We supply a large toy brand that reopens its terms with us every year, and it looks first at the work on our line and at returns. It wants a small, ready-to-fly camera quadcopter for beginners from 14 years up, who fly in living rooms and, on calm dry days, in gardens. They hit walls and land hard.

They watch a 720p picture on a phone over Wi-Fi and steer with the brand's own 2.4 GHz transmitter. From the ground they must be able to tell nose from tail, also at dusk. They change the battery by hand, and a broken propeller with a small screwdriver. The battery must plug into the brand's charging lead, which has a BT2.0 connector. A rotor that is caught in a curtain or in hair must lose its drive by itself.

| Target or limit | Value |
|---|---|
| Yearly volume | 100,000 |
| Mass, ready to fly | 135 g |
| Space taken with rotors turning | 330 x 330 mm, 120 mm high at most |
| Supply | 3.7 V nominal, rechargeable |
| Power in hover, camera on | 20 W |
| Flight time in hover | 15 min |
| Lift on a nearly empty battery (3.5 V) | at least 1.1 times its own weight |
| Camera aim, set by hand | level to at least 25 degrees down |
| Hard landing | 0.5 m drop onto a wooden floor, still flies |
| Blocked rotor | drive off within 0.5 s |
| Assembly | no glue; parts that look alike can't be swapped by mistake |

The designer's answer:

**Lift out of one small cell**

The brief pulls two ways: 15 minutes at 20 W, yet only 135 g. 20 W for a quarter of an hour is 5 Wh, or 1.35 Ah at 3.7 V, so I take a 1,600 mAh pouch cell, 62 x 30 x 9 mm and 32 g. Adding shells and trim (41 g), motors (23), drives and propellers (24), legs (10), camera (12) and electrics, I arrive at about 155 g. That is 20 g over, and I size everything for 155.

Each rotor then lifts 0.38 N. The ideal power is the thrust times the root of thrust / (2 x air density x disc area). A 60 mm propeller straight on a motor shaft needs 2.8 W, a 136 mm one 1.25 W. Large and slow wins. The 330 mm limit would admit 153 mm with the same gap between discs and save another tenth, but each arm would grow by 12 mm, and mass is what I lack. I stay at 136 mm on a 160 mm square. That leaves 24 mm between discs and sweeps 296 mm.

I estimate hover at 4,750 rpm and 4.1 mN m per rotor, to be tested on a thrust stand. Brushless motors would wear less, but each needs a three-phase driver; a brushed coreless motor, 8.5 x 20 mm, needs one switch. It gives 0.77 mN m per ampere, so at a 2 A limit it can't turn this propeller directly: 1.5 against 4.1 mN m. It needs gears, and the ratio is boxed in. With 90 % efficiency, 3 to 1 takes 4.1 / (0.77 x 3 x 0.9) = 1.97 A just to hover. At 7 to 1 the motor turns so fast that hover needs 2.68 V of back voltage plus 0.68 V of losses, 3.36 V in all, which leaves only 0.14 V of a 3.5 V cell for climbing. At 5 to 1, hover takes 1.18 A.

On that nearly empty cell I expect 5,410 rpm. The back voltage is 2.18 V, and the other 1.32 V across 0.8 ohm drives 1.65 A, or 5.7 mN m; the propeller asks for 4.1 x (5,410/4,750)² = 5.3. Lift should then be at least 195 g.

**Keeping a fine mesh in a plastic pod**

11 and 55 teeth of module 0.4 put motor and rotor 13.26 mm apart and give a 22.6 mm wheel, which fits under a 26 mm cover. At the 2 A limit the tooth force is 1.54 / 2.2 = 0.7 N, and the tooth roots see 4 MPa at most. Moulded acetal and nylon bear over 10 MPa in long running, so the pinion is acetal and the wheel nylon; their wear is still to be tested.

What matters more is the centre distance, so one nylon carrier holds both the motor and the lower bush of the rotor shaft. The cover centres on the carrier and holds the upper bush, 14.5 mm higher. The mesh still works with the centres 0.1 mm off either way. Lift goes from the wheel's hub into the upper bush, against a lip in the cover, and on into the shells, so no press fit carries it. The shaft is stainless steel, 1.96 mm in 2 mm bronze bushes.

A polypropylene propeller bends where a stiffer plastic would snap. It sits on a flat at the shaft's end, held by one cross screw below the trim cap, so the cap stays on during a change. The screw's hole leaves only 0.35 mm of shaft on each side. That is the shaft's weakest section, though the hub encloses it; blade strikes are still to be tested.

With one kind of shaft, either hand of propeller would fit every rotor, and a wrong one can flip the drone at take-off. So there are two kinds. On clockwise rotors the flat faces square to the screw, on the others toward its head. On the wrong shaft the holes cross, and the screw meets steel after 1.9 mm, 4 mm short of its seat. A groove below the gear marks the shafts for anticlockwise rotors.

**Arms that fold, or arms that are the body**

Folding arms would pack smaller, but each needs a hinge, a latch and a loop of wire, and the brief's 330 mm is met without them. I mould the arms in one with two ABS shells, 0.9 mm thick. Closed top to bottom, each arm is a box, far stiffer in twist than an open channel. I estimate that it takes over 100 N at the rotor, still to be tested. Ten screws from below join the shells. One more at each pod clamps both shells and the cover's tab together.

At 100,000 a year every hard plastic piece of my own is injection moulded, and that shapes them. The arms' upright walls lean 1.5 degrees. The pods' cooling slots run over the edge of the floor, so the mould forms them without slides; the lower shell needs one slide, for the nose lamp's hole. The upper shell's gate is hidden under the spine insert. The orange inserts have pegs that are melted over inside, which avoids glue.

**A camera under the nose, and feet to clear it**

A camera fixed in the nose can't be aimed. I hang a bought 720p Wi-Fi module in its own case from a tongue squeezed between two cheeks; the ends of a slot stop it at level and at 30 degrees down. The mount slides into the belly on two hooks of different width, so it goes on one way only.

At full tilt the case is still nearly 25 mm off the floor. Feet under the pods would send each landing into the arm tips. Two nylon skids, 98 mm over both and 87 mm long, send it into the belly instead. They plug in on two tenons with a catch between. A 0.5 m drop brings 0.155 x 9.81 x 0.5 = 0.76 J.

**Battery, board and leads**

The cell slides into a smooth polypropylene box under the flight board, with 1 mm of room to swell, and comes out through a tail door with a finger latch. Its BT2.0 pair is mated outside and then laid on the box.

Full throttle draws 4 x 2 + 0.5 = 8.5 A, within the plug's 9 A. The board measures each motor's current, and is to hold it to 2 A and cut all four after 0.2 s of blocking. It also carries the 2.4 GHz transceiver. Motor wires run from keyed plugs on the board through the arms and down the motor wells. They are blue and red for clockwise rotors, white and black for the others. LED strips in the undersides of the arms shine green in front and red behind, and their boards have the same colours.

**Order of work**

Lenses, light strips, lamp, switch and door drop into the lower shell; the battery box shuts in the door's pins, and the board's screws hold the box. Four finished gearboxes go into the pods, the leads are plugged in, and the upper shell closes everything. Battery, propellers, camera and legs follow from outside. The price is service: a worn motor means taking off the camera, which covers two screws, all four propellers and then 14 screws.

**Against the brief**

- Volume: the processes suit 100,000 a year; not costed.
- Work on the line: 27 screws, 10 board plugs and 10 melted pegs; to be timed in a trial build.
- Returns: the life of the brushes isn't shown. It must be run out on a stand; if it is short, the motors must change.
- Mass: missed, about 155 g against 135. The shells are the first place to save. Even at 0.7 mm instead of 0.9 they would give back only 41 x 0.2 / 0.9 = 9 g, so I have to ask: may it weigh 155 g? Until that is answered, the model keeps its 0.9 mm shells.
- Space: met, 296 x 296 mm and 104 mm high.
- Supply and charging plug: met, one 3.7 V cell with BT2.0.
- Hover power: (4 x 1.18 + 0.5) x 3.7 = 19 W by estimate, against 20. With so little to spare, to be tested.
- Flight time: 5.2 A for 15 minutes uses 1.3 of 1.6 Ah. To be tested.
- Lift at 3.5 V: 195 / 155 = 1.26 by estimate, against 1.1. To be tested.
- Camera: met, 720p by the module's rating and 0 to 30 degrees of tilt.
- Hard landing: to be tested, legs and shafts first. Before that I must work out whether the struts take 0.76 J without yielding, or need thickening.
- Hitting walls: to be tested, blades and arms first. The pods have lugs for guards, but the guards aren't in the model yet.
- Blocked rotor: 0.2 s planned; the board's software is still to be written and tested.
- Transmitter link and Wi-Fi picture: to be tested, both at once.
- Nose and tail: told apart by the two colours; to be tested from the ground, by day and at dusk.
- Battery by hand, propeller by screwdriver: met; 3 N from a finger frees the door, and one cross screw each propeller.
- No glue: met, with screws, snaps, press fits, melted pegs and solder.
- No swapping: missed for the shafts, met for the rest. A propeller of the wrong hand can't be screwed on, on the line or at home. Motors, light strips and screws do fit each other's places, but they don't look alike: the motors differ in the colours of their leads, the strips are green or red, and the 8 mm screws are black where the 6 mm ones are bright. The shafts fit too, and only a groove 0.2 mm deep and the side of the flat tell them apart. Each motor's lead is cut to reach its own socket; the next is 22 mm away. A wrong motor can flip the drone at take-off, and so can a wrong shaft, which lets the wrong propeller on and hides its groove once the gearbox is closed. So a hover test and a look at the lights still end the line, and the two lengths of screw come from separate feeders. Before release, shaft, carrier and pod need a key for each direction, which the model lacks.

design.py (build123d, millimetres) builds the pieces and their assembly, and ends with product, the parts list, where each made piece names the folder of its shop programs. Its other words: bodies: what moves as one, the first standing still; joins: how the copies of a body hold; joints: a tree, each at 0 in the pose drawn; after: joints that move first; holds_by: the pair that keeps a setting, or hand, or load; loose: taken away before the rest moves; stops: copies that meet at the end of a range; couples: gears, screws, belts and cables; cables: drawn only; order: each copy with the way it comes from, and how far; show: about six seconds of the product at work; comes_out: pulls right out; limbs: a latch, tab or flap that bends as part of its piece; yearly: how many are made in a year; spec: the ratings, loads, sizes and flows of such a product; aside: pushed off its place meanwhile; drives: what moves each axis; tools: tool points with their payload; balances: it walks, flies, swims or balances; tolerances: datums, sizes and fits that matter, by piece. Part 1 of 3:

FILE: design.py
"""Toy camera quadcopter: two moulded shells, four geared brushed rotors, a tilting Wi-Fi camera and two skids."""

import math
from functools import cache

from build123d import *


# ---- General. The nose points to +x; bodies are given for the left (+y) side and mirrored.
WALL = 0.9
DRAFT, CORE_DRAFT, SHUT_DRAFT = 1.5, 0.55, 3  # the last where the mould's halves shut on each other
CORNER_R = WALL / 2  # inside corners between walls
PLAY = 0.1
CRUSH, CRUSH_RIB_R, RIB_GAP = 0.2, 0.4, 0.03  # press fits on ribs: interference on the diameter, a rib's radius, the gap beside it
BELOW = (Align.CENTER, Align.CENTER, Align.MAX)
ABOVE = (Align.CENTER, Align.CENTER, Align.MIN)
ROTOR = 80  # from the middle to each rotor, in x and in y
SEAM_Z, SEAM_Y = 80, 24  # the seam between the shells, along the body
POD_Z, POD_Y = 75.6, 63  # where it has fallen to the level of the pods
CORNERS = {"front left": (1, 1), "front right": (1, -1), "rear right": (-1, -1), "rear left": (-1, 1)}
BLADE_ANGLE = {"front left": -46, "front right": 44, "rear right": -48, "rear left": 46}

# ---- Tapping screws and their bosses
SCREW_D, SCREW_L, LONG_SCREW_L, HEAD_D, HEAD_H = 1.7, 6, 8, 3.2, 1.4
PROP_SCREW_D, PROP_SCREW_L, PROP_HEAD_D, PROP_HEAD_H = 1.2, 6, 2.3, 1
PILOT_D, CLEAR_D, SINK_D = 1.35, 1.9, 3.5
BOSS_D, SINK_BOSS_D, SPIGOT = 3.5, 5.4, 0.8
SHELL_SCREWS = [(45, 8.5, 78, 86), (26, 29, 76.5, 84.4), (59, 59, 73.7, 80.4), (-26, 27.5, 76.5, 83.6), (-59, 65.5, 73.7, 80.3)]  # x, y, the head's seat, the pilot's end

# ---- Canopy. Rows: x, crown, then (y, z) of each crease from the crown outward, then y at the seam
HOOD = [
    (-60, 94.9, (4.5, 94.4), (9.6, 90.8), (12.6, 93.4), (15.7, 93.2), 17.6),
    (-50, 92.9, (5.7, 92.4), (10.8, 89.7), (13.0, 91.3), (15.7, 91.1), 20.2),
    (-40, 93.6, (6.9, 92.9), (12.4, 89.8), (13.6, 90.6), (15.7, 90.4), 23.5),
    (-30, 95.4, (8.1, 94.5), (13.7, 90.5), (14.6, 90.3), (16.3, 90.1), 25.5),
    (-20, 97.1, (9.2, 96.1), (15.0, 91.2), (16.3, 88.7), (17.9, 88.3), 25.0),
    (-10, 98.4, (10.2, 97.2), (16.2, 91.4), (18.8, 85.7), (20.2, 85.2), 24.0),
    (0, 99.1, (11.1, 97.7), (17.0, 91.3), (20.0, 84.6), (21.2, 84.0), 23.5),
    (10, 99.3, (11.8, 97.9), (17.3, 91.3), (20.0, 85.6), (20.8, 84.0), 23.0),
    (20, 99.0, (12.1, 97.8), (17.4, 91.2), (20.0, 86.0), (20.8, 84.2), 23.0),
    (30, 98.0, (12.2, 96.8), (17.4, 90.6), (20.0, 85.8), (20.8, 84.2), 23.0),
]
NOSE = [
    (14, 98.5, (11.7, 97.1), (18.0, 88.0), 20.5),
    (21, 97.8, (11.7, 96.4), (18.2, 88.4), 21.0),
    (28, 95.8, (11.6, 94.5), (17.4, 87.7), 20.5),
    (35, 93.3, (11.3, 92.0), (15.8, 86.2), 18.5),
    (42, 90.2, (10.9, 88.8), (14.2, 84.6), 16.0),
    (49, 86.4, (10.2, 85.2), (12.3, 82.8), 13.2),
    (56, 82.9, (9.2, 81.9), (10.0, 80.8), 10.3),
]
FLANK_BULGE = 0.25
NOSE_X = 54.4
BROW = [(18.7, -12), (60, -50), (60, 50), (18.7, 12)]  # the hood ends in a step on this line
CHEEK_RIM = [(NOSE_X - 0.4, 10), (43.3, 23.2), (22, 23.2), (22, 5), (NOSE_X - 0.4, 5)]
CHEEK_ROOF = [((35.8, 22.6, 84.1), (50, 12.6, 82.6), (25, 17, 88.2)), ((35.8, 22.6, 84.1), (50, 12.6, 82.6), (43.3, 23.2, 81))]
EYE = [(24.5, 17.6), (28.5, 14.8), (48, 11.5), (48, 20), (24.5, 24)]  # scoop in each side of the nose
EYE_FLOOR = ((25, 17.4, 88.9), (28.7, 13.8, 90.0), (47.4, 12.2, 84.3))
NOSE_NOTCH = [(51, -5.4), (57, -6.2), (57, 6.2), (51, 5.4)]
NOSE_NOTCH_FLOOR = ((51, -5, 84.4), (51, 5, 84.4), (55, 0, 82.4))
NOSE_RIB = [(17, 1.7, 99.0), (25, 1.4, 97.4), (33, 1.1, 94.6), (41.5, 0.8, 90.5)]  # x, half width, top
GILL = [(-4.5, 17.0, 91.4), (2.9, 21.5, 84.1), (14, 19.7, 86), (6, 16.6, 91.4)]  # the flank stands proud ahead of the side scoop
TAIL_EDGE = [(-59.2, 0), (-58.6, 4.6), (-55.3, 6.2), (-53.3, 10.3), (-55.7, 12.9), (-55.5, 19)]  # in plan
TAIL_SLOPE = [(-48.3, SEAM_Z), (-51.2, 83.2), (-53.8, 87.4), (-55.4, 91.4)]  # the fins' rear edge, x and z
TAIL_WALL_X, TAIL_WALL_Z = -51.2, 84.4

# ---- Arms: rims in plan, anticlockwise, and each facet by three of its points
WAIST_RIM = [(-16, 15), (8, 15), (8, 26), (-16, 26)]
WAIST_ROOF = [((0, 26, 81.4), (1, 26, 81.4), (0, 21, 84.2))]
FRONT_RIM = [(3, 22.3), (3, 12), (34.5, 12), (80, 69.6), (71, 80)]
FRONT_BACK_FACET = ((2.6, 21, 84.6), (23.2, 19.2, 88.7), (62.5, 72.9, 77.9))
FRONT_FACET = ((33, 29, 85.9), (68, 66, 80.6), (35.8, 22.6, 84.1))
FRONT_ROOF = [FRONT_BACK_FACET, FRONT_FACET, ((35.8, 22.6, 84.1), (72.5, 66, 79.5), (43.3, 23.2, 81.2))]
FRONT_RIDGE = [(12, 28), (12, 16), (19.2, 16), (69.4, 67.8), (66, 74)]  # the back facet stands proud up to the ridge
FRONT_FLARE = [(62.6, 72.9), (63, 66), (72, 66), (72, 83.4), (66.4, 83.4)]
FRONT_FLARE_ROOF = [((62.6, 72.9, 77.9), (66.4, 83.4, 77.4), (68, 70, 79.6))]
FRONT_STRIP = [(3, 26), (3, 18), (28.5, 38), (27.3, 42.9), (25.6, 43.6)]
FRONT_STRIP_ROOF = [((3, 26, 81.6), (25.6, 43.6, 80.2), (4.5, 23.5, 82.6))]
REAR_RIM = [(-31.3, 13.8), (-11, 13.8), (-11, 23.2), (-60.7, 78.6), (-70, 80.3), (-74, 69.2)]
REAR_FACET = ((-34.5, 35, 84.7), (-18, 31.5, 82.6), (-61, 78.6, 79))
REAR_ROOF = [REAR_FACET, ((-26.6, 20.1, 86.4), (-64, 67, 81.9), (-39, 23.8, 82)), ((-63, 67.5, 81.8), (-60.7, 78.6, 78.6), (-70, 80, 78))]
REAR_PANEL = [(-31, 29.8), (-14, 30.8), (-58, 82), (-67, 82), (-62.6, 69.2)]  # sunk into the front facet
PANEL_DEPTH = 0.6
REAR_KNEE = [(-63, 58.2), (-58, 68), (-70, 76), (-81.5, 72), (-80.3, 64.5)]
REAR_KNEE_ROOF = [((-66.5, 59.5, 78.5), (-80.3, 64.5, 77.8), (-66, 68, 81)), ((-60, 66, 80.6), (-66, 68, 80.6), (-66, 76, 78.6))]
REAR_SHOULDER = [(-26, 20), (-11.6, 20), (-11.6, 26), (-16.6, 31.2), (-19.4, 32), (-26, 30)]

# ---- Inside the seam and the arms
LIP = [(-0.2, -8), (0.85, -8), (0.75, 0.8), (0.25, 0.8), (-0.2, -1.3)]  # its section: in from the wall's inner face, up from the seam
LIPS = [  # a rim, the corner at which its side starts, and the stretch of that side that has a lip
    (CHEEK_RIM, 0, 0.15, 0.75), (FRONT_RIM, 2, 0.35, 0.87), (FRONT_RIM, 4, 0.13, 0.28), (FRONT_RIM, 4, 0.31, 0.6), (FRONT_STRIP, 4, 0.08, 0.95),
    (WAIST_RIM, 2, 0.25, 0.79), (REAR_RIM, 2, 0.18, 0.7), (REAR_RIM, 2, 0.73, 0.95), (REAR_RIM, 5, 0.19, 0.79)]
ARM_RIBS = [((59, 59), (65.3, 65.3)), ((66, 52), (52, 66)), ((-59, 65.5), (-63.9, 67.4)), ((-67, 58.8), (-51, 72.2))]  # from the outer bosses to the wells, and across
ARM_RIB_TOP = POD_Z - 0.3
KEEPER_L = 3.6  # ribs of the canopy that shut loose parts in

# ---- Orange inserts
INSERT_DEPTH, INSERT_T = 0.8, 1.0
PEG_D, STAKE_D, STAKE_H = 2, 2.9, 0.5  # the pegs are melted over into heads
FRONT_INSERT = [(31.5, 33.8), (32.9, 31), (38.4, 31), (54.9, 48.6), (53.8, 52.7), (51.4, 52.7)]
FRONT_INSERT_BED = ((31.5, 33.8, 84.4), (51.4, 52.7, 81.5), (38.4, 31, 84.1))
FRONT_PEGS = [(37.5, 35), (50.5, 48.3)]
REAR_INSERT = [(-34.6, 35.2), (-33, 39.4), (-51.6, 62.4), (-56, 62.4)]
REAR_PEGS = [(-37, 41.2), (-50.8, 58.6)]
SPINE_X, SPINE_D, SPINE_TAIL, SPINE_WIDTHS = -8.5, 12, -42.2, (2.4, 6.4)
SPINE_PEGS = [(SPINE_X + 4.2, 0), (-30, 0)]
GATE_ROOM = 0.6  # left free for the stump of an edge gate
GATE_D = 4.2  # each shell's sprue is drilled out, under the spine insert and in the belly

# ---- Belly
BELLY_Z = 64.3
BELLY_RIM = [(NOSE_X, 9.6), (43.3, 23.2), (-39, 23.8), (TAIL_SLOPE[0][0], 20.7)]
BELLY_LEANS = (45, 32, 22, 22, 45)  # chin, cheek, side, quarter, stern
BELLY_DROP, ARM_DROP, ARM_LEAN = 0.6, 2.0, 45  # upright bands under the seam, and the bevel below them
KEEL = ((0, SEAM_Y, 69.5), (1, SEAM_Y, 69.5), (0, 66, 72.3))  # underside of the arms
LIGHTS = {1: (43, 44, 45), -1: (-44.6, 47.2, 130)}  # front and rear arms: x, y, heading
LENS_L, LENS_W, LENS_T, LENS_PROUD, LENS_FLANGE, LENS_DRAFT = 20, 5.6, 1, 0.7, 0.8, 10
LENS_PEG_D, LENS_PEG_X = 1.2, 9.9
STRIP_L, STRIP_W, STRIP_T, STRIP_SHIFT, STRIP_Z = 27, 4.6, 0.8, -1.7, WALL + LENS_T
STRIP_PADS, STRIP_HOLES = [(-12, 1.05), (-12, -1.05)], [(side * LENS_PEG_X - STRIP_SHIFT, 0) for side in (1, -1)]
LAMP_X, LAMP_Z, LAMP_D = 45.6, 73.6, 5  # LED 5 under the nose

# ---- Pod. Its frame stands on the rotor's axis at the seam, with +x inboard
MODULE, WHEEL_TEETH, PINION_TEETH, SHIFT, BACKLASH, SPREAD = 0.4, 55, 11, 0.3, 0.08, 0.06
RATIO = WHEEL_TEETH / PINION_TEETH
MOTOR_X = MODULE * (WHEEL_TEETH + PINION_TEETH) / 2 + SPREAD  # the mesh stays free at 0.1 less and in contact at 0.1 more
POD_R, DISH = 14.1, [(13.95, -2.4), (12, -5.4)]
CUP_R, CUP_Z = 8.3, -12.1
WELL_R, WELL_X, WELL_Z, WELL_FRONT = 6.5, 14.6, -18.8, (7.4, 4.6)  # its outer face leans from the first x to the second
VENT_ANGLES, VENT_W, VENT_TOP, SLIT_TOP = (80, 102, 124), 1.2, -8, -9
DISH_HOLE, DISH_HOLE_R, DISH_HOLE_ANGLE = 3.4, 11.2, 68
COVER_R, COVER_H, COVER_TAPER, COVER_WALL = 13, 9.4, 1, 1
LOBE_R, LOBE_HOLE, OIL_HOLE_X = 4.1, 1.4, 6.5
WINDOW_ANGLES, WINDOW_W, WINDOW_R, WINDOW_Z = range(30, 360, 60), 4.2, 11.4, 5.9
ARC_R, ARC_W, ARC_FROM, ARC_TO = 8.8, 1.6, 52, 128
LUG_R, LUG_D, LUG_HOLE, LUG_H, LUG_ANGLE = 15, 4.4, 2, 5.2, 135
POD_SCREW_X, POD_BOSS_H, POD_BOSS_Z, POD_SEAT_Z = -14.6, 4.8, -6, -1.4
COVER_TAB_W, COVER_TAB_T = 4, 1  # the pod's screw clamps this tab between the shells
RING_H, RING_END, LEDGE_H, COLLAR_R, COLLAR_H = 5.4, -7, 2.4, 6.35, 6.2
MOTOR_D, MOTOR_L, MOTOR_SHAFT, MOTOR_SHAFT_L, MOTOR_Z = 8.5, 20, 1, 5, 3.3  # coreless motor 8520
SLEEVE_R, SLEEVE_Z, SLEEVE_TOP, SLEEVE_LIP_R = 5.15, -6.5, 4.1, 2.95
COVER_GATE_X = MOTOR_X + SLEEVE_R + PLAY - GATE_ROOM
CARRIER_R, CARRIER_SPIGOT, POD_RIB_ANGLES = 12.9, 1.4, range(45, 360, 90)
BUSH_D, BUSH_BORE, BUSH_L, BUSH_GRIP, BUSH_BOSS_D = 4, 2, 2, 0.04, 5.9
LOW_BUSH_Z, TOP_BUSH_Z, END_FLOAT = -8.1, 6.4, 0.3
SHAFT_D, BARREL_D, KNURL_D, SHAFT_Z, SHAFT_TOP = 1.96, 2.5, 2.08, -8.8, 24.2
FLAT_DEPTH, FLAT_Z = 0.35, 21.8  # the flat that clocks and drives the propeller
SHAFT_MARK = (-3, -1, 2.1)  # a groove round the barrel of the shafts for anticlockwise rotors: from, to, and the diameter left
BARREL_Z = LOW_BUSH_Z + BUSH_L + END_FLOAT / 2
WHEEL_HUB_Z, WHEEL_HUB_TOP, WHEEL_HUB_D = 2, TOP_BUSH_Z - END_FLOAT / 2, 4.4
WHEEL_Z, WHEEL_FACE, WHEEL_WEB, WHEEL_RIM_R = 5, 2.6, 0.9, 9.6
PINION_Z, PINION_FACE, PINION_BORE = 4.3, 3.6, 0.95
PINION_BAND, WHEEL_BAND, KNURL_BAND, SLEEVE_BAND = (-0.03, 0.03), (-0.04, 0.025), (0, 0.04), (-0.05, 0.04)  # limits of the press fits, under and over the diameter

# ---- Propeller, in the pod's frame. Blade rows: radius, leading edge, trailing edge, middle height, rise, thickness
BLADE = [
    (2.5, 2.8, -2.8, 21.3, 2.0, 1.5),
    (12, 5.9, -6.3, 21.1, 4.2, 1.4),
    (24, 8.2, -9.0, 21.3, 5.9, 1.3),
    (36, 7.2, -7.7, 21.8, 4.9, 1.2),
    (47, 6.3, -6.5, 22.4, 3.8, 1.1),
    (58, 5.6, -5.4, 22.9, 2.9, 1.0),
    (69, 4.9, -4.4, 23.3, 2.2, 0.9),
]
NOSE_T, TRAIL_T, CAMBER, PROP_R, TIP_R = 0.7, 0.5, 0.05, 68, 3
HUB_D, HUB_Z, HUB_HEAD_D, HUB_HEAD_Z, HUB_TOP = 6.2, 10, 8.8, 18.9, 23.1
CAP_SEAT_D, CAP_SEAT_TOP, SEAT_L = 6.2, 25.4, 2.9  # SEAT_L: the bore without draft, on each side of the cross screw
PROP_SCREW_Y, PROP_SCREW_Z, PROP_PILOT_D, SHAFT_HOLE = 2.9, 20.6, 1, 1.25
CAP_SKIRT, CAP_H = 1.7, 5.5
CAP_BAND = (-0.04, 0.04)  # limits of the cap's bore and of its seat

# ---- Leg, as it stands on the left: y and z along the strut's outer face and along its inner edge
STRUT_OUT = [(23.6, 63), (25.6, 60), (29.5, 56), (36.3, 47), (40.7, 38), (43.6, 30), (46.4, 20), (48.9, 7)]
STRUT_IN = [(18.7, 63), (20.3, 57.6), (25, 52.6), (31.7, 44.2), (36.2, 36.2), (39.2, 29), (41.4, 20), (42, 7)]
STRUT_OUTLINE = [(6.8, 7), (9.1, 11.4), (8.8, 30), (7.8, 63)]  # half width and z
STRUT_WEB, STRUT_FLANGES, FOOT_WALL, FOOT_RIB_T = 0.9, (1.8, 1.8, 2.9), 0.7, 0.6  # the flanges grow with the bending moment, from the foot upward
FOOT_SADDLE = [(10, 8.8), (22, 9.7)]  # the foot's upper wall thickens under the strut
LATTICE = [[(-4.6, 57), (0, 49.2), (4.6, 57)], [(-4.2, 51.8), (-4.2, 42), (-1.2, 47)], [(4.2, 51.8), (1.2, 47), (4.2, 42)], [(-4.9, 37), (4.9, 37), (0, 45)]]
LEG_WINDOWS, LEG_WINDOW = (28.6, 21.4), (9.3, 5.6)
FOOT_Y, FOOT_W, PAD_T = 42, 6.3, 0.8
FOOT = [(43.7, 0), (43.7, 1.8), (37.7, 11.6), (26.8, 11.6), (24.3, 10.4)]
FOOT_PAD = [(15, 0.15), (43.55, 0.15), (43.55, 1.75), (37.6, 11.45), (27, 11.45), (15, 3.2)]
FOOT_RIBS = [(38, 10.6), (30.5, 0.5), (19.5, 9.9), (9, 0.5), (0, 9.9)]
SOCKET_W, SOCKET_FLARE, SOCKET_R, SOCKET_Y, SOCKET_Z, SOCKET_TOP = 18, 1.3, 1.8, (17.3, 24.2), 64, 74.5
TENON_W, TENON_T, TENON_H, TENON_TAPER, TENON_GRIP, LEG_FLANGE_T = 5.1, 3.8, 8.9, 0.6, 0.07, 1.7
TENON_X, LEG_CATCH, LEG_BARB = 5.45, (3.4, 1.3, 7), 0.6  # two tenons, and a springy catch between them: its width, its thickness and the height of its ledge
TENON_Y = STRUT_IN[0][0] + TENON_T / 2 + PLAY

# ---- Battery box and door
BATTERY, PULL_TAB, FOAM, FOAM_CORNER = (62, 30, 9), (6, 10, 0.3), (31.5, 10.5, 2), 1  # a 903060 cell with its protection board
BOX_X, BOX_ROOM, BOX_Z, BOX_WALL, BOX_CORNER = (-32.8, 31), (31, 10), 72.3, 0.7, 0.8  # the room at the closed end, where it is least: the cell may swell by a tenth
EAR_D, EAR_Z, SWITCH_RIB_Y = 3.8, 76.4, 3.15
BAY_Y, BAY_END_X, BAY_TOP = 16.2, -33.5, 78
HINGE_X, HINGE_Z, TRUNNION_D, KNUCKLE_D, KNUCKLE_Y, KNUCKLE_L = -31, 64.7, 2.4, 4.2, 12, 3.6
DOOR_PLAY, DOOR_NOTCH, DOOR_OPEN, DOOR_STOP_X = 0.25, 4, 185, -27.7
DOOR_OVERTRAVEL = 1  # between the door's top edge and the tail wall: pushed shut, the door goes past its place until the barb has sprung in
DOOR_PAD_X, DOOR_PAD_W, DOOR_PAD_TOP = -33.2, 21, 73
LATCH_X, LATCH_TIP, LATCH_W, LATCH_T, LATCH_GAP, LATCH_SLIT = -40, -55, 14, 1, 1.6, 1  # a U spring: 3 N on its tip frees the barb
BARB, BARB_X, LATCH_BEND = 0.8, TAIL_WALL_X + WALL + PLAY, 8
LATCH_Z = TAIL_WALL_Z - DOOR_PLAY - PLAY - LATCH_T - LATCH_GAP / 2

# ---- Electrics
BOARD, BOARD_Z, BOARD_HOLES = (44, 42, 0.8), 79.8, [(x, y) for x in (-14.5, 14.5) for y in (-18.7, 18.7)]
BOARD_TOP = BOARD_Z + BOARD[2]
POLE_PITCH, HEADER_L, HEADER_H = 1.2, 4.5, 1.55  # the board's sockets: Molex Pico-EZmate, and JST ACH for the lights
MOTOR_HEADERS = {name: (sx * 18.6, sy * 11.2, sx * 90) for name, (sx, sy) in CORNERS.items()}  # x, y and angle; at 0 the wires leave toward -y
LIGHT_HEADERS = {name: (sx * 9.2, sy * 17.9, 90 + sy * 90) for name, (sx, sy) in CORNERS.items()}
SWITCH_HEADER, CAMERA_HEADER = (18.6, -2.9, 90), (18.6, 4.5, 90)
BATTERY_PADS, AERIAL_PAD = [(-19.3, 0), (-19.3, -5.6)], (0, -18.6)
POWER_SOCKET, POWER_PLUG_L, POWER_SOCKET_X = (6.2, 7, 3.4), 6, -28.5
SWITCH, SWITCH_AT, SWITCH_TRAVEL, SWITCH_PITCH, SWITCH_PIN_L = (8.6, 4.4, 4.5), (35.2, 8.6), 2, 2, 3.2
CAMERA_SOCKET, CAMERA_SOCKET_AT, CAMERA_SOCKET_Z, CAMERA_POLE_PITCH, PLUG_GRIP = (5.8, 3.2, 4.4), (25.5, 23.2), 70.7, 1.25, 0.04

# ---- Camera. Its frame stands in the middle of the case
CAMERA_AT, CAMERA_PITCH, TILT_RANGE = (34, -6, 40.8), 3, 30
CASE_L, CASE_W, CASE_H, CASE_EDGE, CASE_WALL = 39, 36, 25, 1.6, 1
END_PANEL, END_PANEL_T = (24.6, 16.8), 2.2
END_MARKS_X, END_MARK_H, END_RING_D = (-5.6, 5.6), 5, 5.6
BEZEL, BEZEL_X, BEZEL_CORNER, LENS_HOLE = (26, 13.6), 22, 3.5, 7.2
REAR_BOSS_D, REAR_BOSS_X, REAR_HOLE, REAR_HOLE_X = 14, -26, 1.8, -22.6
CASE_SCREWS = [(x, y) for x in (-13.3, 13.3) for y in (-13.3, 13.3)]
CASE_VENTS, CASE_VENT_X = (-6.6, -2.2, 2.2, 6.6), (9, 15)
NECK_X, NECK_D, NECK_TOP_D, DISC_D, DISC_Z, DISC_TOP = -2.7, 17.6, 14, 16.4, 16.4, 18.2
PIVOT_Z, TONGUE_R, TONGUE_T, CHEEKS = 15, 2.4, 3, (1.2, 3.5)
LEAD_NOTCH, LEAD_Y = (3.2, 1.6), -10  # open to the seam, so that the lead is laid in with its plug on
CASE_LIPS = [((BEZEL_X, 5.5), (BEZEL_X, 9)), ((7, CASE_W / 2 + END_PANEL_T), (-7, CASE_W / 2 + END_PANEL_T)), ((-CASE_L / 2, 15.5), (-CASE_L / 2, 12.5))]
MOUNT_X, MOUNT_W, MOUNT_T = (20.5, 39), 14, 1.1
HOOKS, HOOK_POST, HOOK_TOE = [(22.5, 8), (35, 5)], 1.8, 1.8  # x and width: the wide hook passes only its own window
DETENT, DETENT_X, DETENT_ANGLE, DETENT_W, DETENT_TAB = 0.55, 13, 35, 8, (2.5, 1.6)  # on a springy tongue with a finger tab
MODULE_BOARD = (31.5, 31.5, 1)


# ================================================================ Places
def seam_z(y):
    """Height of the seam between the shells."""
    return SEAM_Z - (SEAM_Z - POD_Z) * min(max((abs(y) - SEAM_Y) / (POD_Y - SEAM_Y), 0), 1)


def both_sides(points):
    return [(x, side * y, *rest) for side in (1, -1) for x, y, *rest in points]


def pod_place(sx, sy):
    return Location((sx * ROTOR, sy * ROTOR, POD_Z), (0, 0, math.degrees(math.atan2(-sy, -sx))))


def facet(points, way=1):
    """The plane through three points, facing up (1) or down (-1)."""
    a, b, c = map(Vector, points)
    normal = (b - a).cross(c - a)
    return Plane(a, z_dir=normal if normal.Z * way > 0 else -normal)


def height(plane, x, y):
    n, o = plane.z_dir, plane.origin
    return o.Z - (n.X * (x - o.X) + n.Y * (y - o.Y)) / n.Z


def light_place(sx, sy):
    """On the underside of an arm, with x along it."""
    x, y, heading = LIGHTS[sx]
    keel = facet(KEEL)
    dx, dy = math.cos(math.radians(heading)), math.sin(math.radians(heading))
    along = (dx, sy * dy, height(keel, x + dx, y + dy) - height(keel, x, y))
    return Plane((x, sy * y, height(keel, x, y)), along, (0, sy * keel.z_dir.Y, keel.z_dir.Z)).location


PODS = {name: pod_place(*corner) for name, corner in CORNERS.items()}
LUGS = [Rot(0, 0, side * LUG_ANGLE) * Pos(LUG_R, 0) for side in (1, -1)]
LEFT_PODS = [PODS["front left"], PODS["rear left"]]
CAMERA = Location(CAMERA_AT, (0, CAMERA_PITCH, 0))
PIVOT = (CAMERA * Pos(NECK_X, 0, PIVOT_Z)).position
FLOOR_Z = BELLY_Z + WALL


# ================================================================ Forms that the pieces share
def side_planes(rim, lean, drop=0, level=seam_z):
    """A plane on each side of a rim, leaning in toward the top (lean > 0) or the bottom."""
    planes = []
    for p, q, angle in zip(rim, rim[1:] + rim[:1], lean if isinstance(lean, list) else [lean] * len(rim)):
        a, b = (Vector(x, y, level(y) - drop) for x, y in (p, q))
        out = Vector(b.Y - a.Y, a.X - b.X).normalized()
        planes.append(Plane(a, z_dir=(b - a).cross(Vector(0, 0, 1) - out * math.tan(math.radians(angle)))))
    return planes


def faceted(planes, inset=0, low=55, high=105):
    """What lies behind all the planes, each moved in by inset."""
    with BuildPart() as body:
        with Locations((0, 0, low)):
            Box(240, 240, high - low, align=ABOVE)
        for plane in planes:
            split(bisect_by=plane.offset(-inset), keep=Keep.BOTTOM)
    return body.part


def rounded(room, radius):
    """A convex room with its edges rounded."""
    with BuildPart() as body:
        add(room)
        if radius:
            fillet(body.edges(), radius)
    return body.part


def roofed(rim, roof, inset, corner=0):
    return rounded(faceted(side_planes(rim, DRAFT) + [facet(f) for f in roof], inset, low=POD_Z - 2), corner)


def keeled(rim, inset, lean=ARM_LEAN):
    return faceted(side_planes(rim, -DRAFT) + side_planes(rim, -lean, ARM_DROP) + [facet(KEEL, -1)], inset, high=SEAM_Z + 2)


def recess(rim, floor, inset, lean=3):
    """A hollow that is open upward; the room inside the shell keeps inset away from it."""
    level = height(floor, *rim[0])
    return faceted(side_planes(rim, -lean, level=lambda y: level) + [Plane(floor.origin, z_dir=-floor.z_dir)], -inset)


def post(d, z0, z1, taper=1):
    """A round boss or core pin, d across at z1 and wider toward z0."""
    with BuildPart() as body:
        with BuildSketch(Plane.XY.offset(z1)):
            Circle(d / 2)
        extrude(amount=z0 - z1, taper=-taper)
    return body.part


def rib(length, width, z0, z1, taper=0.7):
    """A rib or pocket, length by width at z1 and larger toward z0."""
    grow = 2 * abs(z1 - z0) * math.tan(math.radians(taper))
    with BuildPart() as body:
        with BuildSketch(Plane.XY.offset(z1)):
            Rectangle(length, width)
        with BuildSketch(Plane.XY.offset(z0)):
            Rectangle(length + grow, width + grow)
        loft(ruled=True)
    return body.part


def turned(profile):
    """A body of revolution about z from (radius, z) corners."""
    with BuildPart() as body:
        with BuildSketch(Plane.XZ):
            Polygon(*profile, align=None)
        revolve(axis=Axis.Z)
    return body.part


def web(a, b, z0, z1):
    """A rib one wall thick, from a to b in plan."""
    a, b = Vector(a), Vector(b)
    return Location((a + b) / 2, math.degrees(math.atan2((b - a).Y, (b - a).X))) * rib((b - a).length, WALL, z0, z1)


def seam_lip(a, b, level=seam_z, wall=WALL):
    """A lip of a lower half that stands inside the upper half's wall, along an anticlockwise rim from a to b."""
    start, end = (Vector(x, y, level(y)) for x, y in (a, b))
    along = Vector(end.X - start.X, end.Y - start.Y).normalized()
    with BuildPart() as lip:
        with BuildSketch(Plane(start, x_dir=(-along.Y, along.X, 0), z_dir=along)):
            Polygon(*[(wall + u, v) for u, v in LIP], align=None)
        extrude(amount=(end - start).length, dir=(end - start).normalized())
    return lip.part


def mirrored(bodies):
    return [*bodies, *[body.mirror(Plane.XZ) for body in bodies]]


def crush_ribs(mate_d, root_z, mouth_z, count, in_bore=True):
    """Ribs that grip a bore or pin of mate_d, each with a lead-in at the mouth."""
    r, lead = CRUSH_RIB_R, math.copysign(0.5, root_z - mouth_z)
    with BuildPart() as ribs:
        with PolarLocations(mate_d / 2 + (r - CRUSH / 2) * (1 if in_bore else -1), count, 180 / count):
            add(turned([(0, root_z), (r, root_z), (r, mouth_z + lead), (r / 2, mouth_z), (0, mouth_z)]))
    return ribs.part


def moved_in(points, inset):
    """An open line of corners, moved to its right by inset."""
    points = [Vector(*p) for p in points]
    normals = [Vector((b - a).Y, (a - b).X).normalized() for a, b in zip(points, points[1:])]
    pairs = zip(normals[:1] + normals, normals + normals[-1:])
    return [tuple(p + (m + n) * (inset / (1 + m.dot(n))))[:2] for p, (m, n) in zip(points, pairs)]


def canopy(rows, inset):
    """A creased loft along x."""
    with BuildPart() as body:
        for k, (x, crown, *creases, rim) in enumerate(rows):
            before, after = rows[max(k - 1, 0)], rows[min(k + 1, len(rows) - 1)]
            depth = inset * math.hypot(1, (after[1] - before[1]) / (after[0] - before[0]))
            corners = moved_in([(0, crown), *creases, (rim, SEAM_Z - 0.5)], depth)[1:]
            corners[-1] = (corners[-1][0], SEAM_Z - 0.5)
            corners.append((corners[-1][0] + 0.1, SEAM_Z - 3))
            with BuildSketch(Plane.YZ.offset(x)):
                with BuildLine():
                    ThreePointArc((-corners[0][0], corners[0][1]), (0, crown - depth), corners[0])
                    for side in (1, -1):
                        half = [(side * y, z) for y, z in corners]
                        SagittaArc(half[0], half[1], side * FLANK_BULGE)
                        Polyline(*half[1:])
                    Line((-corners[-1][0], corners[-1][1]), corners[-1])
                make_face()
        loft()
    return body.part


def under_seam(lift=0):
    """All that lies below the seam."""
    with BuildPart() as body:
        with BuildSketch(Plane.YZ):
            half = [(SEAM_Y, SEAM_Z + lift), (POD_Y, POD_Z + lift), (150, POD_Z + lift), (150, 0)]
            Polygon(*half[::-1], *[(-y, z) for y, z in half], align=None)
        extrude(amount=150, both=True)
    return body.part


# ================================================================ Upper shell
def spine_outline(grow):
    with BuildSketch() as outline:
        with Locations((SPINE_X, 0)):
            Circle(SPINE_D / 2 + grow)
        narrow, wide = (w / 2 + grow for w in SPINE_WIDTHS)
        Polygon((SPINE_TAIL - grow, -narrow), (SPINE_X, -wide), (SPINE_X, wide), (SPINE_TAIL - grow, narrow), align=None)
    return outline.sketch


def under_crown(depth):
    """All that lies further than depth below the hood's crown line."""
    line = [(x, crown - depth) for x, crown, *_ in HOOD[1:8]]
    with BuildPart() as body:
        with BuildSketch(Plane.XZ):
            with BuildLine():
                Spline(*line)
                Polyline(line[-1], (line[-1][0], 70), (line[0][0], 70), line[0])
            make_face()
        extrude(amount=20, both=True)
    return body.part


def spine_pocket(grow, depth):
    with BuildPart() as pocket:
        with BuildSketch(Plane.XY.offset(SEAM_Z)):
            add(spine_outline(grow))
        extrude(amount=25)
        add(under_crown(depth), mode=Mode.SUBTRACT)
    return pocket.part


SPINE_DEPTH = INSERT_DEPTH + 0.3
FRONT_BED = facet(FRONT_INSERT_BED)
FRONT_INSERT_TOP = [facet(FRONT_BACK_FACET).offset(0.1), facet(FRONT_FACET).offset(0.35)]
REAR_BED = facet(REAR_FACET).offset(-PANEL_DEPTH - INSERT_DEPTH)
REAR_INSERT_TOP = [REAR_BED.offset(INSERT_T)]


@cache
def upper_skin(inset=0, corner=0):
    """The outer body of the upper shell, or with inset the room inside it, whose edges have the radius corner."""
    panel = facet(REAR_FACET).offset(-PANEL_DEPTH)
    with BuildPart() as rear_arm:
        add(roofed(REAR_RIM, REAR_ROOF, inset, corner))
        add(roofed(REAR_SHOULDER, [REAR_FACET], inset, corner))
        add(recess(REAR_PANEL, panel, inset), mode=Mode.SUBTRACT)
        if corner:  # under the panel, along the arm's front wall
            fillet(rear_arm.edges(Select.NEW).sort_by(SortBy.LENGTH)[-1], corner)
        add(roofed(REAR_KNEE, REAR_KNEE_ROOF, inset, corner))
    with BuildPart() as wings:
        forms = (WAIST_RIM, WAIST_ROOF), (FRONT_RIM, FRONT_ROOF), (FRONT_STRIP, FRONT_STRIP_ROOF), (FRONT_FLARE, FRONT_FLARE_ROOF), (CHEEK_RIM, CHEEK_ROOF)
        add([rear_arm.part, *[roofed(rim, roof, inset, corner) for rim, roof in forms]])
        if not inset:
            add([roofed(FRONT_RIDGE, [FRONT_BACK_FACET], 0), *[pod * pod_ring() for pod in LEFT_PODS]])
        add([recess(FRONT_INSERT, FRONT_BED, inset), recess(REAR_INSERT, REAR_BED, inset)], mode=Mode.SUBTRACT)
    with BuildPart() as hood:
        add(canopy(HOOD, inset))
        if corner:  # the tail wall, behind which the door's barb catches
            add(Pos(TAIL_WALL_X + WALL / 2, 0) * rib(WALL, 40, 96, TAIL_WALL_Z), mode=Mode.SUBTRACT)
            fillet([e for e in hood.edges(Select.NEW) if e.center().Z > TAIL_WALL_Z + PLAY], corner)
        add(faceted(side_planes(BROW, -4, level=lambda y: HOOD[8][1]), -inset), mode=Mode.SUBTRACT)
        add(spine_pocket(PLAY + inset, SPINE_DEPTH + inset), mode=Mode.SUBTRACT)
    with BuildPart() as nose:
        add(canopy(NOSE, inset))
        split(bisect_by=Plane((NOSE_X - inset, 0, SEAM_Z), z_dir=(1, 0, 0.05)), keep=Keep.BOTTOM)
        add(recess(NOSE_NOTCH, facet(NOSE_NOTCH_FLOOR), inset, 10), mode=Mode.SUBTRACT)
        eye = recess(EYE, facet(EYE_FLOOR), inset, 10)
        add([eye, eye.mirror(Plane.XZ)], mode=Mode.SUBTRACT)
    with BuildPart() as skin:
        add([hood.part, nose.part, wings.part, wings.part.mirror(Plane.XZ)])
    return skin.part


def pod_ring():
    """The ring round a gear cover, which falls to a ledge on the outer side, and the collar that holds the cover's lobe down."""
    with BuildPart() as ring:
        add(turned([(0, -2), (POD_R + 0.1, -2), (POD_R - 0.2, RING_H), (0, RING_H)]))
        with BuildSketch(Plane.XZ):
            Polygon((RING_END, LEDGE_H), (RING_END + 0.3, RING_H + 1), (-2 * POD_R, RING_H + 1), (-2 * POD_R, LEDGE_H), align=None)
        extrude(amount=2 * POD_R, both=True, mode=Mode.SUBTRACT)
        with Locations((MOTOR_X, 0)):
            add(post(2 * COLLAR_R - 0.2, -2, COLLAR_H))
        with Locations(*LUGS):  # for propeller guards
            add(post(LUG_D - 0.2, -2, LUG_H))
        with Locations((POD_SCREW_X, 0)):
            add(post(BOSS_D - 0.2, -2, POD_BOSS_H))
    return ring.part


def pod_bore():
    with BuildPart() as bore:
        add(post(2 * (COVER_R - 0.1), -3, COVER_H + 2, COVER_TAPER))
        with Locations((MOTOR_X, 0)):
            add(post(2 * (SLEEVE_R + PLAY), -3, COLLAR_H - WALL))
            add(post(2 * (LOBE_R + PLAY), 0, COVER_H))
        with Locations(*LUGS):
            add(post(LUG_HOLE, LUG_H + 1, -1))
        with Locations((POD_SCREW_X, 0)):
            add(post(PILOT_D - 0.05, 0, POD_BOSS_H + 1, 0.5))
            add(rib(6, COVER_TAB_W + 2 * PLAY, -1, COVER_TAB_T))
    return bore.part


def tail_cut():
    """Takes the tail back to its three points, and the fins to their curved edge."""
    with BuildPart() as cut:
        with BuildSketch(Plane.XY.offset(SEAM_Z - 5)):
            Polygon(*[(x, -y) for x, y in TAIL_EDGE[:0:-1]], *TAIL_EDGE, (-70, TAIL_EDGE[-1][1]), (-70, -TAIL_EDGE[-1][1]), align=None)
        extrude(amount=25)
        add(tail_wedge())
    return cut.part


def tail_wedge(shift=0):
    line = [(x + shift, z) for x, z in TAIL_SLOPE]
    with BuildPart() as wedge:
        with BuildSketch(Plane.XZ):
            with BuildLine():
                Spline(*line)
                Polyline(line[-1], (-66, line[-1][1]), (-66, SEAM_Z - 5), (line[0][0], SEAM_Z - 5), line[0])
            make_face()
        extrude(amount=SEAM_Y, both=True)
    return wedge.part


def trims():
    """The rib down the nose, and the step on each flank."""
    with BuildPart() as nose_rib:
        for x, half, top in NOSE_RIB:
            with BuildSketch(Plane.YZ.offset(x)):
                Polygon((-half - 0.5, top - 1.3), (half + 0.5, top - 1.3), (half - 0.3, top), (0.3 - half, top), align=None)
        loft()
    gill = faceted(side_planes([(x, y) for x, y, _ in GILL[::-1]], DRAFT, level=lambda y: GILL[2][2]) + [facet(GILL[:3])], low=SEAM_Z + 1)
    return [nose_rib.part, gill, gill.mirror(Plane.XZ)]


def peg_places():
    """Where the inserts' pegs go through their pockets' floors."""
    arms = [(x, y, height(bed, x, y)) for pegs, bed in ((FRONT_PEGS, FRONT_BED), (REAR_PEGS, REAR_BED)) for x, y in pegs]
    return both_sides(arms) + [(x, y, crown_z(x) - SPINE_DEPTH) for x, y in SPINE_PEGS]


def crown_z(x):
    a, b = next((a, b) for a, b in zip(HOOD, HOOD[1:]) if a[0] <= x < b[0])
    return a[1] + (b[1] - a[1]) * (x - a[0]) / (b[0] - a[0])


def strip_keeper(sx, sy):
    """Stands on the back of a light strip, and so holds strip and lens down."""
    (x, y, heading), back = LIGHTS[sx], Plane(light_place(sx, sy)).offset(STRIP_Z + STRIP_T + 0.02)
    with BuildPart() as keeper:
        with Locations(Location((x, sy * y, 0), sy * heading)):
            add(rib(KEEPER_L, WALL, 90, back.origin.Z - 1, CORE_DRAFT))
        split(bisect_by=back, keep=Keep.TOP)
    return keeper.part


@cache
def make_upper_shell():
    with BuildPart() as inner:
        add([Pos(x, y) * post(BOSS_D, 95, seat + WALL, 0.7) for x, y, seat, _ in both_sides(SHELL_SCREWS)])
        add([strip_keeper(*corner) for corner in CORNERS.values()])
        with Locations((LAMP_X - PLAY - KEEPER_L / 2, 0)):  # behind the lamp's flange, between its legs
            add(rib(KEEPER_L, WALL, 100, LAMP_Z - 1, CORE_DRAFT))
        (x, y), (length, width, high) = CAMERA_SOCKET_AT, CAMERA_SOCKET
        with Locations(*[(x + side * (length - WALL) / 2, y) for side in (1, -1)]):  # these take the push of the camera's plug
            add(rib(WALL, width, 100, CAMERA_SOCKET_Z + high + 0.02, CORE_DRAFT))
    with BuildPart() as room:
        add([upper_skin(WALL, CORNER_R), under_seam()])
        add(inner.part, mode=Mode.SUBTRACT)
    with BuildPart() as holes:
        add([Pos(x, y) * post(PILOT_D - 0.05, seat, end, 0.5) for x, y, seat, end in both_sides(SHELL_SCREWS)])
        with Locations(*peg_places()):
            Cylinder(PEG_D / 2, 6)
        with Locations((SPINE_X, 0, crown_z(SPINE_X))):
            Cylinder(GATE_D / 2, 8)
    with BuildPart() as feet:  # the bosses and ribs reach on below the seam
        add(inner.part)
        add(under_seam(), mode=Mode.INTERSECT)
    with BuildPart() as shell:
        add([upper_skin(), *trims(), feet.part])
        add(room.part, mode=Mode.SUBTRACT)
        add([tail_cut(), holes.part, *[pod * pod_bore() for pod in PODS.values()]], mode=Mode.SUBTRACT)
    return shell.part


# ================================================================ Inserts
def pegs(places, under, staked):
    """Pegs as moulded, or melted over under the shell. under(depth): all that lies further than depth below the pocket's floor."""
    r = PEG_D / 2 - PLAY
    length = WALL + STAKE_H * (STAKE_D / 2 / r) ** 2
    with BuildPart() as body:
        with Locations(*places):
            add(turned([(0, -length), (r - 0.25, -length), (r, 0.25 - length), (r, 0.5), (0, 0.5)]))
        if staked:
            with BuildPart():
                with Locations(*places):
                    Cylinder(STAKE_D / 2, 2 * length)
                add(under(WALL), mode=Mode.INTERSECT)
            add(under(WALL + STAKE_H), mode=Mode.SUBTRACT)
    return body.part


def arm_insert(rim, bed, top, places, side, staked):
    level = height(bed, *rim[0])
    with BuildPart() as insert:
        add(faceted([p.offset(-PLAY) for p in side_planes(rim, -3, level=lambda y: level)] + [Plane(bed.origin, z_dir=-bed.z_dir), *top]))
        add(pegs([(x, y, height(bed, x, y)) for x, y in places], lambda depth: faceted([bed], depth), staked))
        if side < 0:
            mirror(about=Plane.XZ, mode=Mode.REPLACE)
    return insert.part


def make_front_left_insert(staked=True):
    return arm_insert(FRONT_INSERT, FRONT_BED, FRONT_INSERT_TOP, FRONT_PEGS, 1, staked)


def make_front_right_insert(staked=True):
    return arm_insert(FRONT_INSERT, FRONT_BED, FRONT_INSERT_TOP, FRONT_PEGS, -1, staked)


def make_rear_left_insert(staked=True):
    return arm_insert(REAR_INSERT, REAR_BED, REAR_INSERT_TOP, REAR_PEGS, 1, staked)


def make_rear_right_insert(staked=True):
    return arm_insert(REAR_INSERT, REAR_BED, REAR_INSERT_TOP, REAR_PEGS, -1, staked)


def make_spine_insert(staked=True):
    with BuildPart() as insert:
        add(spine_pocket(0, SPINE_DEPTH))
        add(under_crown(-0.1), mode=Mode.INTERSECT)
        add(pegs([(x, y, crown_z(x) - SPINE_DEPTH) for x, y in SPINE_PEGS], lambda depth: under_crown(SPINE_DEPTH + depth), staked))
    return insert.part


# ================================================================ Lower shell
def pod_bowl(inset, corner=0):
    """Dish, cup and motor well under a pod."""
    dish = moved_in([(POD_R + 0.1, 2), *DISH, (0, DISH[-1][1])], inset)
    lean = math.degrees(math.atan2(WELL_FRONT[0] - WELL_FRONT[1], CUP_Z - WELL_Z))
    with BuildPart() as well:
        with BuildSketch(Plane.XY.offset(2)):
            with Locations((WELL_X - 10, 0)):
                SlotCenterToCenter(20, 2 * (WELL_R + 0.15 - inset))
        extrude(amount=WELL_Z + inset - 2, taper=1)
        split(bisect_by=Plane((WELL_FRONT[0], 0, WELL_Z), z_dir=(-1, 0, -math.tan(math.radians(lean)))).offset(-inset), keep=Keep.BOTTOM)
        split(bisect_by=Plane.YZ.offset(1), keep=Keep.TOP)
    with BuildPart() as cup:
        with BuildSketch(Plane.XY.offset(DISH[-1][1] + 2)):
            with BuildLine():
                r = CUP_R + 0.1 - inset
                start = (r * math.sin(math.radians(14)), r * math.cos(math.radians(14)))
                ThreePointArc(start, (-r, 0), (start[0], -start[1]))
                end = (start[0] + 10, start[1] - 10 * math.tan(math.radians(14)))
                Polyline(start, end, (end[0], -end[1]), (start[0], -start[1]))
            make_face()
        extrude(amount=CUP_Z + inset - DISH[-1][1] - 2, taper=SHUT_DRAFT if inset else 2)
    with BuildPart() as bowl:
        add([rounded(body, corner) for body in (turned([(0, 2), (dish[0][0], 2), *dish[1:]]), cup.part, well.part)])
    return bowl.part


def pod_vents():
    """Slots that run over the floor's edge, so that the tool needs no slides for them, and two holes in the dish."""
    with BuildPart() as vents:
        for side in (1, -1):
            with Locations(*[Rot(0, 0, side * a) * Pos(CUP_R + 0.3, 0) for a in VENT_ANGLES]):
                add(rib(3.6, VENT_W, CUP_Z - 0.5, VENT_TOP))
            with Locations((WELL_X, side * (WELL_R + 0.5), 0)):
                add(rib(VENT_W, 3.6, WELL_Z - 0.5, SLIT_TOP))
            with Locations(Rot(0, 0, side * DISH_HOLE_ANGLE) * Pos(DISH_HOLE_R, 0)):
                add(post(DISH_HOLE, DISH[-1][1] - 0.5, DISH[0][1] + 0.4))
    return vents.part


def slit_lands():
    """Behind each slit of the wells, a land that leans enough for the mould's halves to shut on."""
    top = SLIT_TOP + 1
    wall = WELL_R + 0.15 - WALL - (2 - top) * math.tan(math.radians(1))
    return [pod * Pos(WELL_X, side * (wall + 0.2)) * rib(VENT_W + WALL, 0.5, WELL_Z + WALL / 2, top, SHUT_DRAFT) for pod in PODS.values() for side in (1, -1)]

def leg_socket(inset):
    """The rounded foot that flares into the belly's side; its room begins above the tenons."""
    (y0, y1), half = SOCKET_Y, SOCKET_W / 2
    with BuildPart() as socket:
        with BuildSketch(Plane.XY.offset(SOCKET_Z)) as plan:
            Polygon(*symmetric([(half + SOCKET_FLARE - inset, y0 - 1), (half - inset, y1 - inset)]), align=None)
            fillet(plan.vertices().group_by(Axis.Y)[-1], SOCKET_R - inset)
        extrude(amount=SEAM_Z - 1 - SOCKET_Z, taper=-1)
        if inset:
            split(bisect_by=Plane.XY.offset(SOCKET_TOP - WALL + inset), keep=Keep.TOP)
    return socket.part


@cache
def lower_skin(inset=0, corner=0):
    """The outer body of the lower shell, or with inset the room inside it, whose edges have the radius corner."""
    rim = BELLY_RIM + [(x, -y) for x, y in BELLY_RIM[::-1]]
    leans = [-a for a in (*BELLY_LEANS[1:], *BELLY_LEANS[-2::-1])]
    with BuildPart() as wings:
        add([*[rounded(keeled(r, inset), corner) for r in (FRONT_RIM, REAR_RIM)], keeled(REAR_KNEE, inset)])
        add([rounded(keeled(r, inset, 62), corner) for r in (WAIST_RIM, FRONT_STRIP, REAR_SHOULDER, FRONT_FLARE)])
        add(leg_socket(inset))
        with Locations(*LEFT_PODS):
            add(pod_bowl(inset, corner))
    with BuildPart() as lamp_seat:
        with Locations(Location((LAMP_X + 1 + WALL - inset, 0, LAMP_Z), (0, 90, 0))):
            Cylinder(LAMP_D / 2 + 0.5 + WALL - inset, 7, align=BELOW)
    with BuildPart() as skin:
        add(rounded(faceted(side_planes(rim, -DRAFT) + side_planes(rim, leans, BELLY_DROP), inset, BELLY_Z + inset, SEAM_Z + 2), corner))
        add([wings.part, wings.part.mirror(Plane.XZ), lamp_seat.part])
    return skin.part


def lens_plug(grow, low, high):
    with BuildPart() as plug:
        with BuildSketch(Plane.XY.offset(high)):
            SlotOverall(LENS_L + 2 * grow, LENS_W + 2 * grow)
        extrude(amount=low - high, taper=LENS_DRAFT)
    return plug.part


def door_opening():
    with BuildPart() as opening:
        with Locations((HINGE_X - KNUCKLE_D / 2 - 15, 0)):
            add(rib(30 - 0.4, 2 * BAY_Y, 55, SEAM_Z + 1, CORE_DRAFT))
        with Locations((DOOR_STOP_X, 0, 55)):
            Box(7, 2 * KNUCKLE_Y, 12, align=(Align.MAX, Align.CENTER, Align.MIN))
    return opening.part


def cradle(d, length, top):
    """A U about the door's axis on each side, outward from KNUCKLE_Y."""
    with BuildPart() as body:
        with BuildSketch(Plane.XZ.offset(KNUCKLE_Y)):
            with Locations((HINGE_X, HINGE_Z)):
                Circle(d / 2)
                Rectangle(d, d, align=(Align.CENTER, Align.MIN))
        extrude(amount=length)
        split(bisect_by=Plane.XY.offset(top), keep=Keep.BOTTOM)
        mirror(about=Plane.XZ)
    return body.part


def tenon_sockets():
    """The pockets for a leg's two tenons, and the slot for its catch between them."""
    pocket = rounded(rib(TENON_W + PLAY, TENON_T - TENON_GRIP, -1, TENON_H + GATE_ROOM, TENON_TAPER), CORNER_R)
    with BuildPart() as slot:
        add(rib(LEG_CATCH[0] + 2 * PLAY, TENON_T - TENON_GRIP, 0, SOCKET_TOP - SOCKET_Z, TENON_TAPER))
        fillet(slot.faces().sort_by(Axis.Y)[-1].edges().sort_by(SortBy.LENGTH)[-2:], CORNER_R)
    return [Pos(x, TENON_Y, SOCKET_Z) * body for x, body in ((-TENON_X, pocket), (0, slot.part), (TENON_X, pocket))]


def catch_ledges(grow, taper=0.7):
    """Notches in the sockets' inner walls, over which the legs' catches hook."""
    width, _, ledge = LEG_CATCH
    return mirrored([Pos(0, SOCKET_Y[0] + 0.7) * rib(width + 2 * (PLAY + grow), 2 + 2 * grow, SOCKET_TOP + 1, SOCKET_Z + ledge - grow, taper)])


def belly_windows():
    """Slots for the camera's clip, the switch's lever and the camera's plug."""
    with BuildPart() as windows:
        with Locations((0, 0, BELLY_Z + WALL / 2)):
            for x, width in HOOKS:
                with Locations((x - HOOK_TOE / 2, CAMERA_AT[1])):
                    Box(HOOK_POST + HOOK_TOE + 2 * PLAY, width + 2 * PLAY, 1.2 * WALL)
            with Locations((DETENT_X, CAMERA_AT[1])):
                Box(2 * DETENT / math.tan(math.radians(DETENT_ANGLE)) + 0.4, DETENT_W + 2 * PLAY, 1.2 * WALL)
            Cylinder(GATE_D / 2, 1.2 * WALL)
            with Locations(SWITCH_AT):
                Box(2.5, 3 + SWITCH_TRAVEL, 1.2 * WALL)
        with Locations((*CAMERA_SOCKET_AT, CAMERA_SOCKET_Z)):
            Box(CAMERA_SOCKET[0] - 1, CAMERA_SOCKET[1] - 0.6, 4)
    return windows.part


def pocket_walls(length, width, floor):
    """A frame that takes a bought part."""
    with BuildPart() as frame:
        add(rib(length + 2 * WALL, width + 2 * WALL, floor - 0.7, floor + 2.4))
        with Locations((0, 0, floor)):
            Box(length + PLAY, width + PLAY, 10, align=ABOVE, mode=Mode.SUBTRACT)
    return frame.part


def shell_lips():
    lips = []
    for rim, k, *stretch in LIPS:
        a, b = Vector(rim[k]), Vector(rim[(k + 1) % len(rim)])
        lips.append(seam_lip(*[tuple(a + (b - a) * t)[:2] for t in stretch]))
    return mirrored(lips)


def rooted(fittings):
    """Bosses and ribs as they stand on the left arms' floor, with rounded roots."""
    floor = facet(KEEL).offset(WALL)
    with BuildPart() as roots:
        add(fittings)
        add(faceted([floor]))
        fillet(roots.edges(Select.NEW), CORNER_R)
        split(bisect_by=floor, keep=Keep.TOP)
    return roots.solids()


def lower_fittings():
    """Bosses, ribs and seats inside the lower shell."""
    pod_boss, pod_rib = post(SINK_BOSS_D - 0.2, DISH[-1][1], 0), rib(3.6, WALL, DISH[-1][1], -WALL)
    nose_boss, *arm_bosses = [Pos(x, y) * post(SINK_BOSS_D, 62, seat + WALL + SPIGOT) for x, y, seat, _ in SHELL_SCREWS]
    return [
        *mirrored([nose_boss, *rooted(arm_bosses + [web(a, b, POD_Z - 5, ARM_RIB_TOP) for a, b in ARM_RIBS])]),
        *[Pos(x, y) * post(BOSS_D, 62, EAR_Z, 0.7) for x, y in BOARD_HOLES],
        *mirrored([Pos(0, SOCKET_Y[0] + 4) * rib(SOCKET_W + 1, 8, 62, SOCKET_TOP)]),
        *mirrored([Pos(BAY_END_X - 8, BAY_Y + WALL / 2) * rib(16, WALL + 0.1, 62, BAY_TOP, 0.6)]),  # these lead the battery into its box
        Pos(SWITCH_AT) * pocket_walls(SWITCH[1], SWITCH[0], FLOOR_Z),
        Pos(CAMERA_SOCKET_AT) * pocket_walls(*CAMERA_SOCKET[:2], CAMERA_SOCKET_Z),
        *[pod * Pos(POD_SCREW_X, 0) * pod_boss for pod in PODS.values()],
        *[pod * Rot(0, 0, a) * Pos(CARRIER_R - 0.6, 0) * pod_rib for pod in PODS.values() for a in POD_RIB_ANGLES],
        *slit_lands(),
    ]


def shell_screw_holes():
    """Counterbores from below, and above them the cups that centre the upper shell's bosses."""
    places = both_sides(SHELL_SCREWS)
    return [*[Pos(x, y) * screw_sink(seat, WALL, 60) for x, y, seat, _ in places],
            *[Pos(x, y) * post(BOSS_D + PLAY, seat + WALL + SPIGOT + 0.1, seat + WALL, 8) for x, y, seat, _ in places]]


def pod_holes():
    return [pod * hole for hole in (pod_vents(), Pos(POD_SCREW_X, 0) * screw_sink(POD_SEAT_Z, -POD_SEAT_Z, POD_BOSS_Z - 1)) for pod in PODS.values()]


@cache
def make_lower_shell():
    lips = shell_lips()
    with BuildPart() as room:
        add(lower_skin(WALL, CORNER_R))
        add([*lower_fittings(), *lips], mode=Mode.SUBTRACT)
    with BuildPart() as kept:
        add([under_seam(), *lips])
    with BuildPart() as seats:
        add(cradle(TRUNNION_D + PLAY, KNUCKLE_L - WALL, HINGE_Z + TRUNNION_D))  # the door drops in from above, and the battery box's floor shuts it in
        with Locations(*BOARD_HOLES):
            add(post(PILOT_D - 0.05, EAR_Z + 1, BOARD_TOP - LONG_SCREW_L - 1, 0.5))
        with Locations(*[light_place(*corner) for corner in CORNERS.values()]):
            add(lens_plug(PLAY, -0.3, WALL + 0.1))
        add([*mirrored(tenon_sockets()), *catch_ledges(0)])
        with Locations(Location((LAMP_X + 1, 0, LAMP_Z), (0, 90, 0))):
            Cylinder(LAMP_D / 2 + 0.04, 10, align=ABOVE)
    with BuildPart() as shell:
        add([lower_skin(), *[pod * Pos(POD_SCREW_X, 0) * post(SINK_BOSS_D - 0.2, 1, POD_BOSS_Z) for pod in PODS.values()]])
        add(kept.part, mode=Mode.INTERSECT)
        add([room.part, door_opening()], mode=Mode.SUBTRACT)
        add(cradle(KNUCKLE_D, KNUCKLE_L, HINGE_Z + TRUNNION_D / 2 + PLAY / 2))
        add([*shell_screw_holes(), *pod_holes(), belly_windows(), seats.part], mode=Mode.SUBTRACT)
    return shell.part


def screw_sink(seat, grip, mouth):
    """Counterbore from below, and the clearance hole through the seat."""
    with BuildPart() as sink:
        add(post(SINK_D - 0.1, mouth, seat, 0.7))
        with Locations((0, 0, seat)):
            Cylinder(CLEAR_D / 2, grip + 0.2, align=ABOVE)
    return sink.part


def make_light_lens():
    with BuildPart() as lens:
        add(lens_plug(0, -LENS_PROUD, WALL))
        with BuildSketch(Plane.XY.offset(WALL)):
            SlotOverall(LENS_L + 2 * LENS_FLANGE, LENS_W + 2 * LENS_FLANGE)
        extrude(amount=LENS_T, taper=3)
        add(lens_plug(0.1 - LENS_T, LENS_T - LENS_PROUD + 0.05, STRIP_Z), mode=Mode.SUBTRACT)
        r, top = LENS_PEG_D / 2, STRIP_T + 0.5
        with GridLocations(2 * LENS_PEG_X, 0, 2, 1):  # these place the light strip
            add(Pos(0, 0, STRIP_Z) * turned([(0, 0), (r, 0), (r, top - 0.3), (r - 0.2, top), (0, top)]))
    return lens.part


# ================================================================ Battery box and door
def box_body(grow, x0, x1):
    """The battery's room, grown all round; it widens toward the mouth, and a little toward the roof."""
    slope = math.tan(math.radians(CORE_DRAFT))
    with BuildPart() as body:
        for x in (x0, x1):
            half, high = (size / 2 + grow + (BOX_X[1] - x) * slope for size in BOX_ROOM)
            with BuildSketch(Plane.YZ.offset(x)) as section:
                Polygon(*symmetric([(half, BOX_Z - high), (half + 2 * high * slope, BOX_Z + high)]), align=None)
                fillet(section.vertices(), BOX_CORNER + grow)
        loft(ruled=True)
    return body.part


def make_battery_box():
    """A smooth sleeve that hangs under the flight board, on the board's screws."""
    x0, x1 = BOX_X
    with BuildPart() as box:
        add(box_body(BOX_WALL, x0, x1 + 2 * BOX_WALL))
        split(bisect_by=Plane((x1 + BOX_WALL, 0, BOX_Z - BOX_ROOM[1] / 2), z_dir=(1, 0, -0.01)), keep=Keep.BOTTOM)
        with BuildSketch(Plane.XY.offset(EAR_Z)):
            with Locations(*[(x, 0) for x, y in BOARD_HOLES if y > 0]):
                SlotCenterToCenter(2 * abs(BOARD_HOLES[0][1]), EAR_D, rotation=90)
        extrude(amount=2 * BOX_WALL)
        with Locations(*BOARD_HOLES):
            add(post(EAR_D - 0.3, EAR_Z, BOARD_Z))
            Cylinder(CLEAR_D / 2, 2 * BOARD_TOP, mode=Mode.SUBTRACT)
        reach = SWITCH_AT[0] + SWITCH[1] / 2 - 0.4 - x1
        with Locations(*[(x1 + reach / 2, SWITCH_AT[1] + side * SWITCH_RIB_Y) for side in (1, -1)]):  # these hold the switch down
            add(rib(reach, BOX_WALL + 0.1, EAR_Z + 0.4, FLOOR_Z + SWITCH[2] + 0.02, CORE_DRAFT))
        add(box_body(0, x0 - 1, x1), mode=Mode.SUBTRACT)
    return box.part


def make_battery_pad():
    """Foam, cut oversize and wedged against the box's end wall: it takes up the cell's length and cushions a crash."""
    with BuildPart() as pad:
        with BuildSketch():
            RectangleRounded(*FOAM[:2], FOAM_CORNER)
        extrude(amount=FOAM[2])
    return pad.part
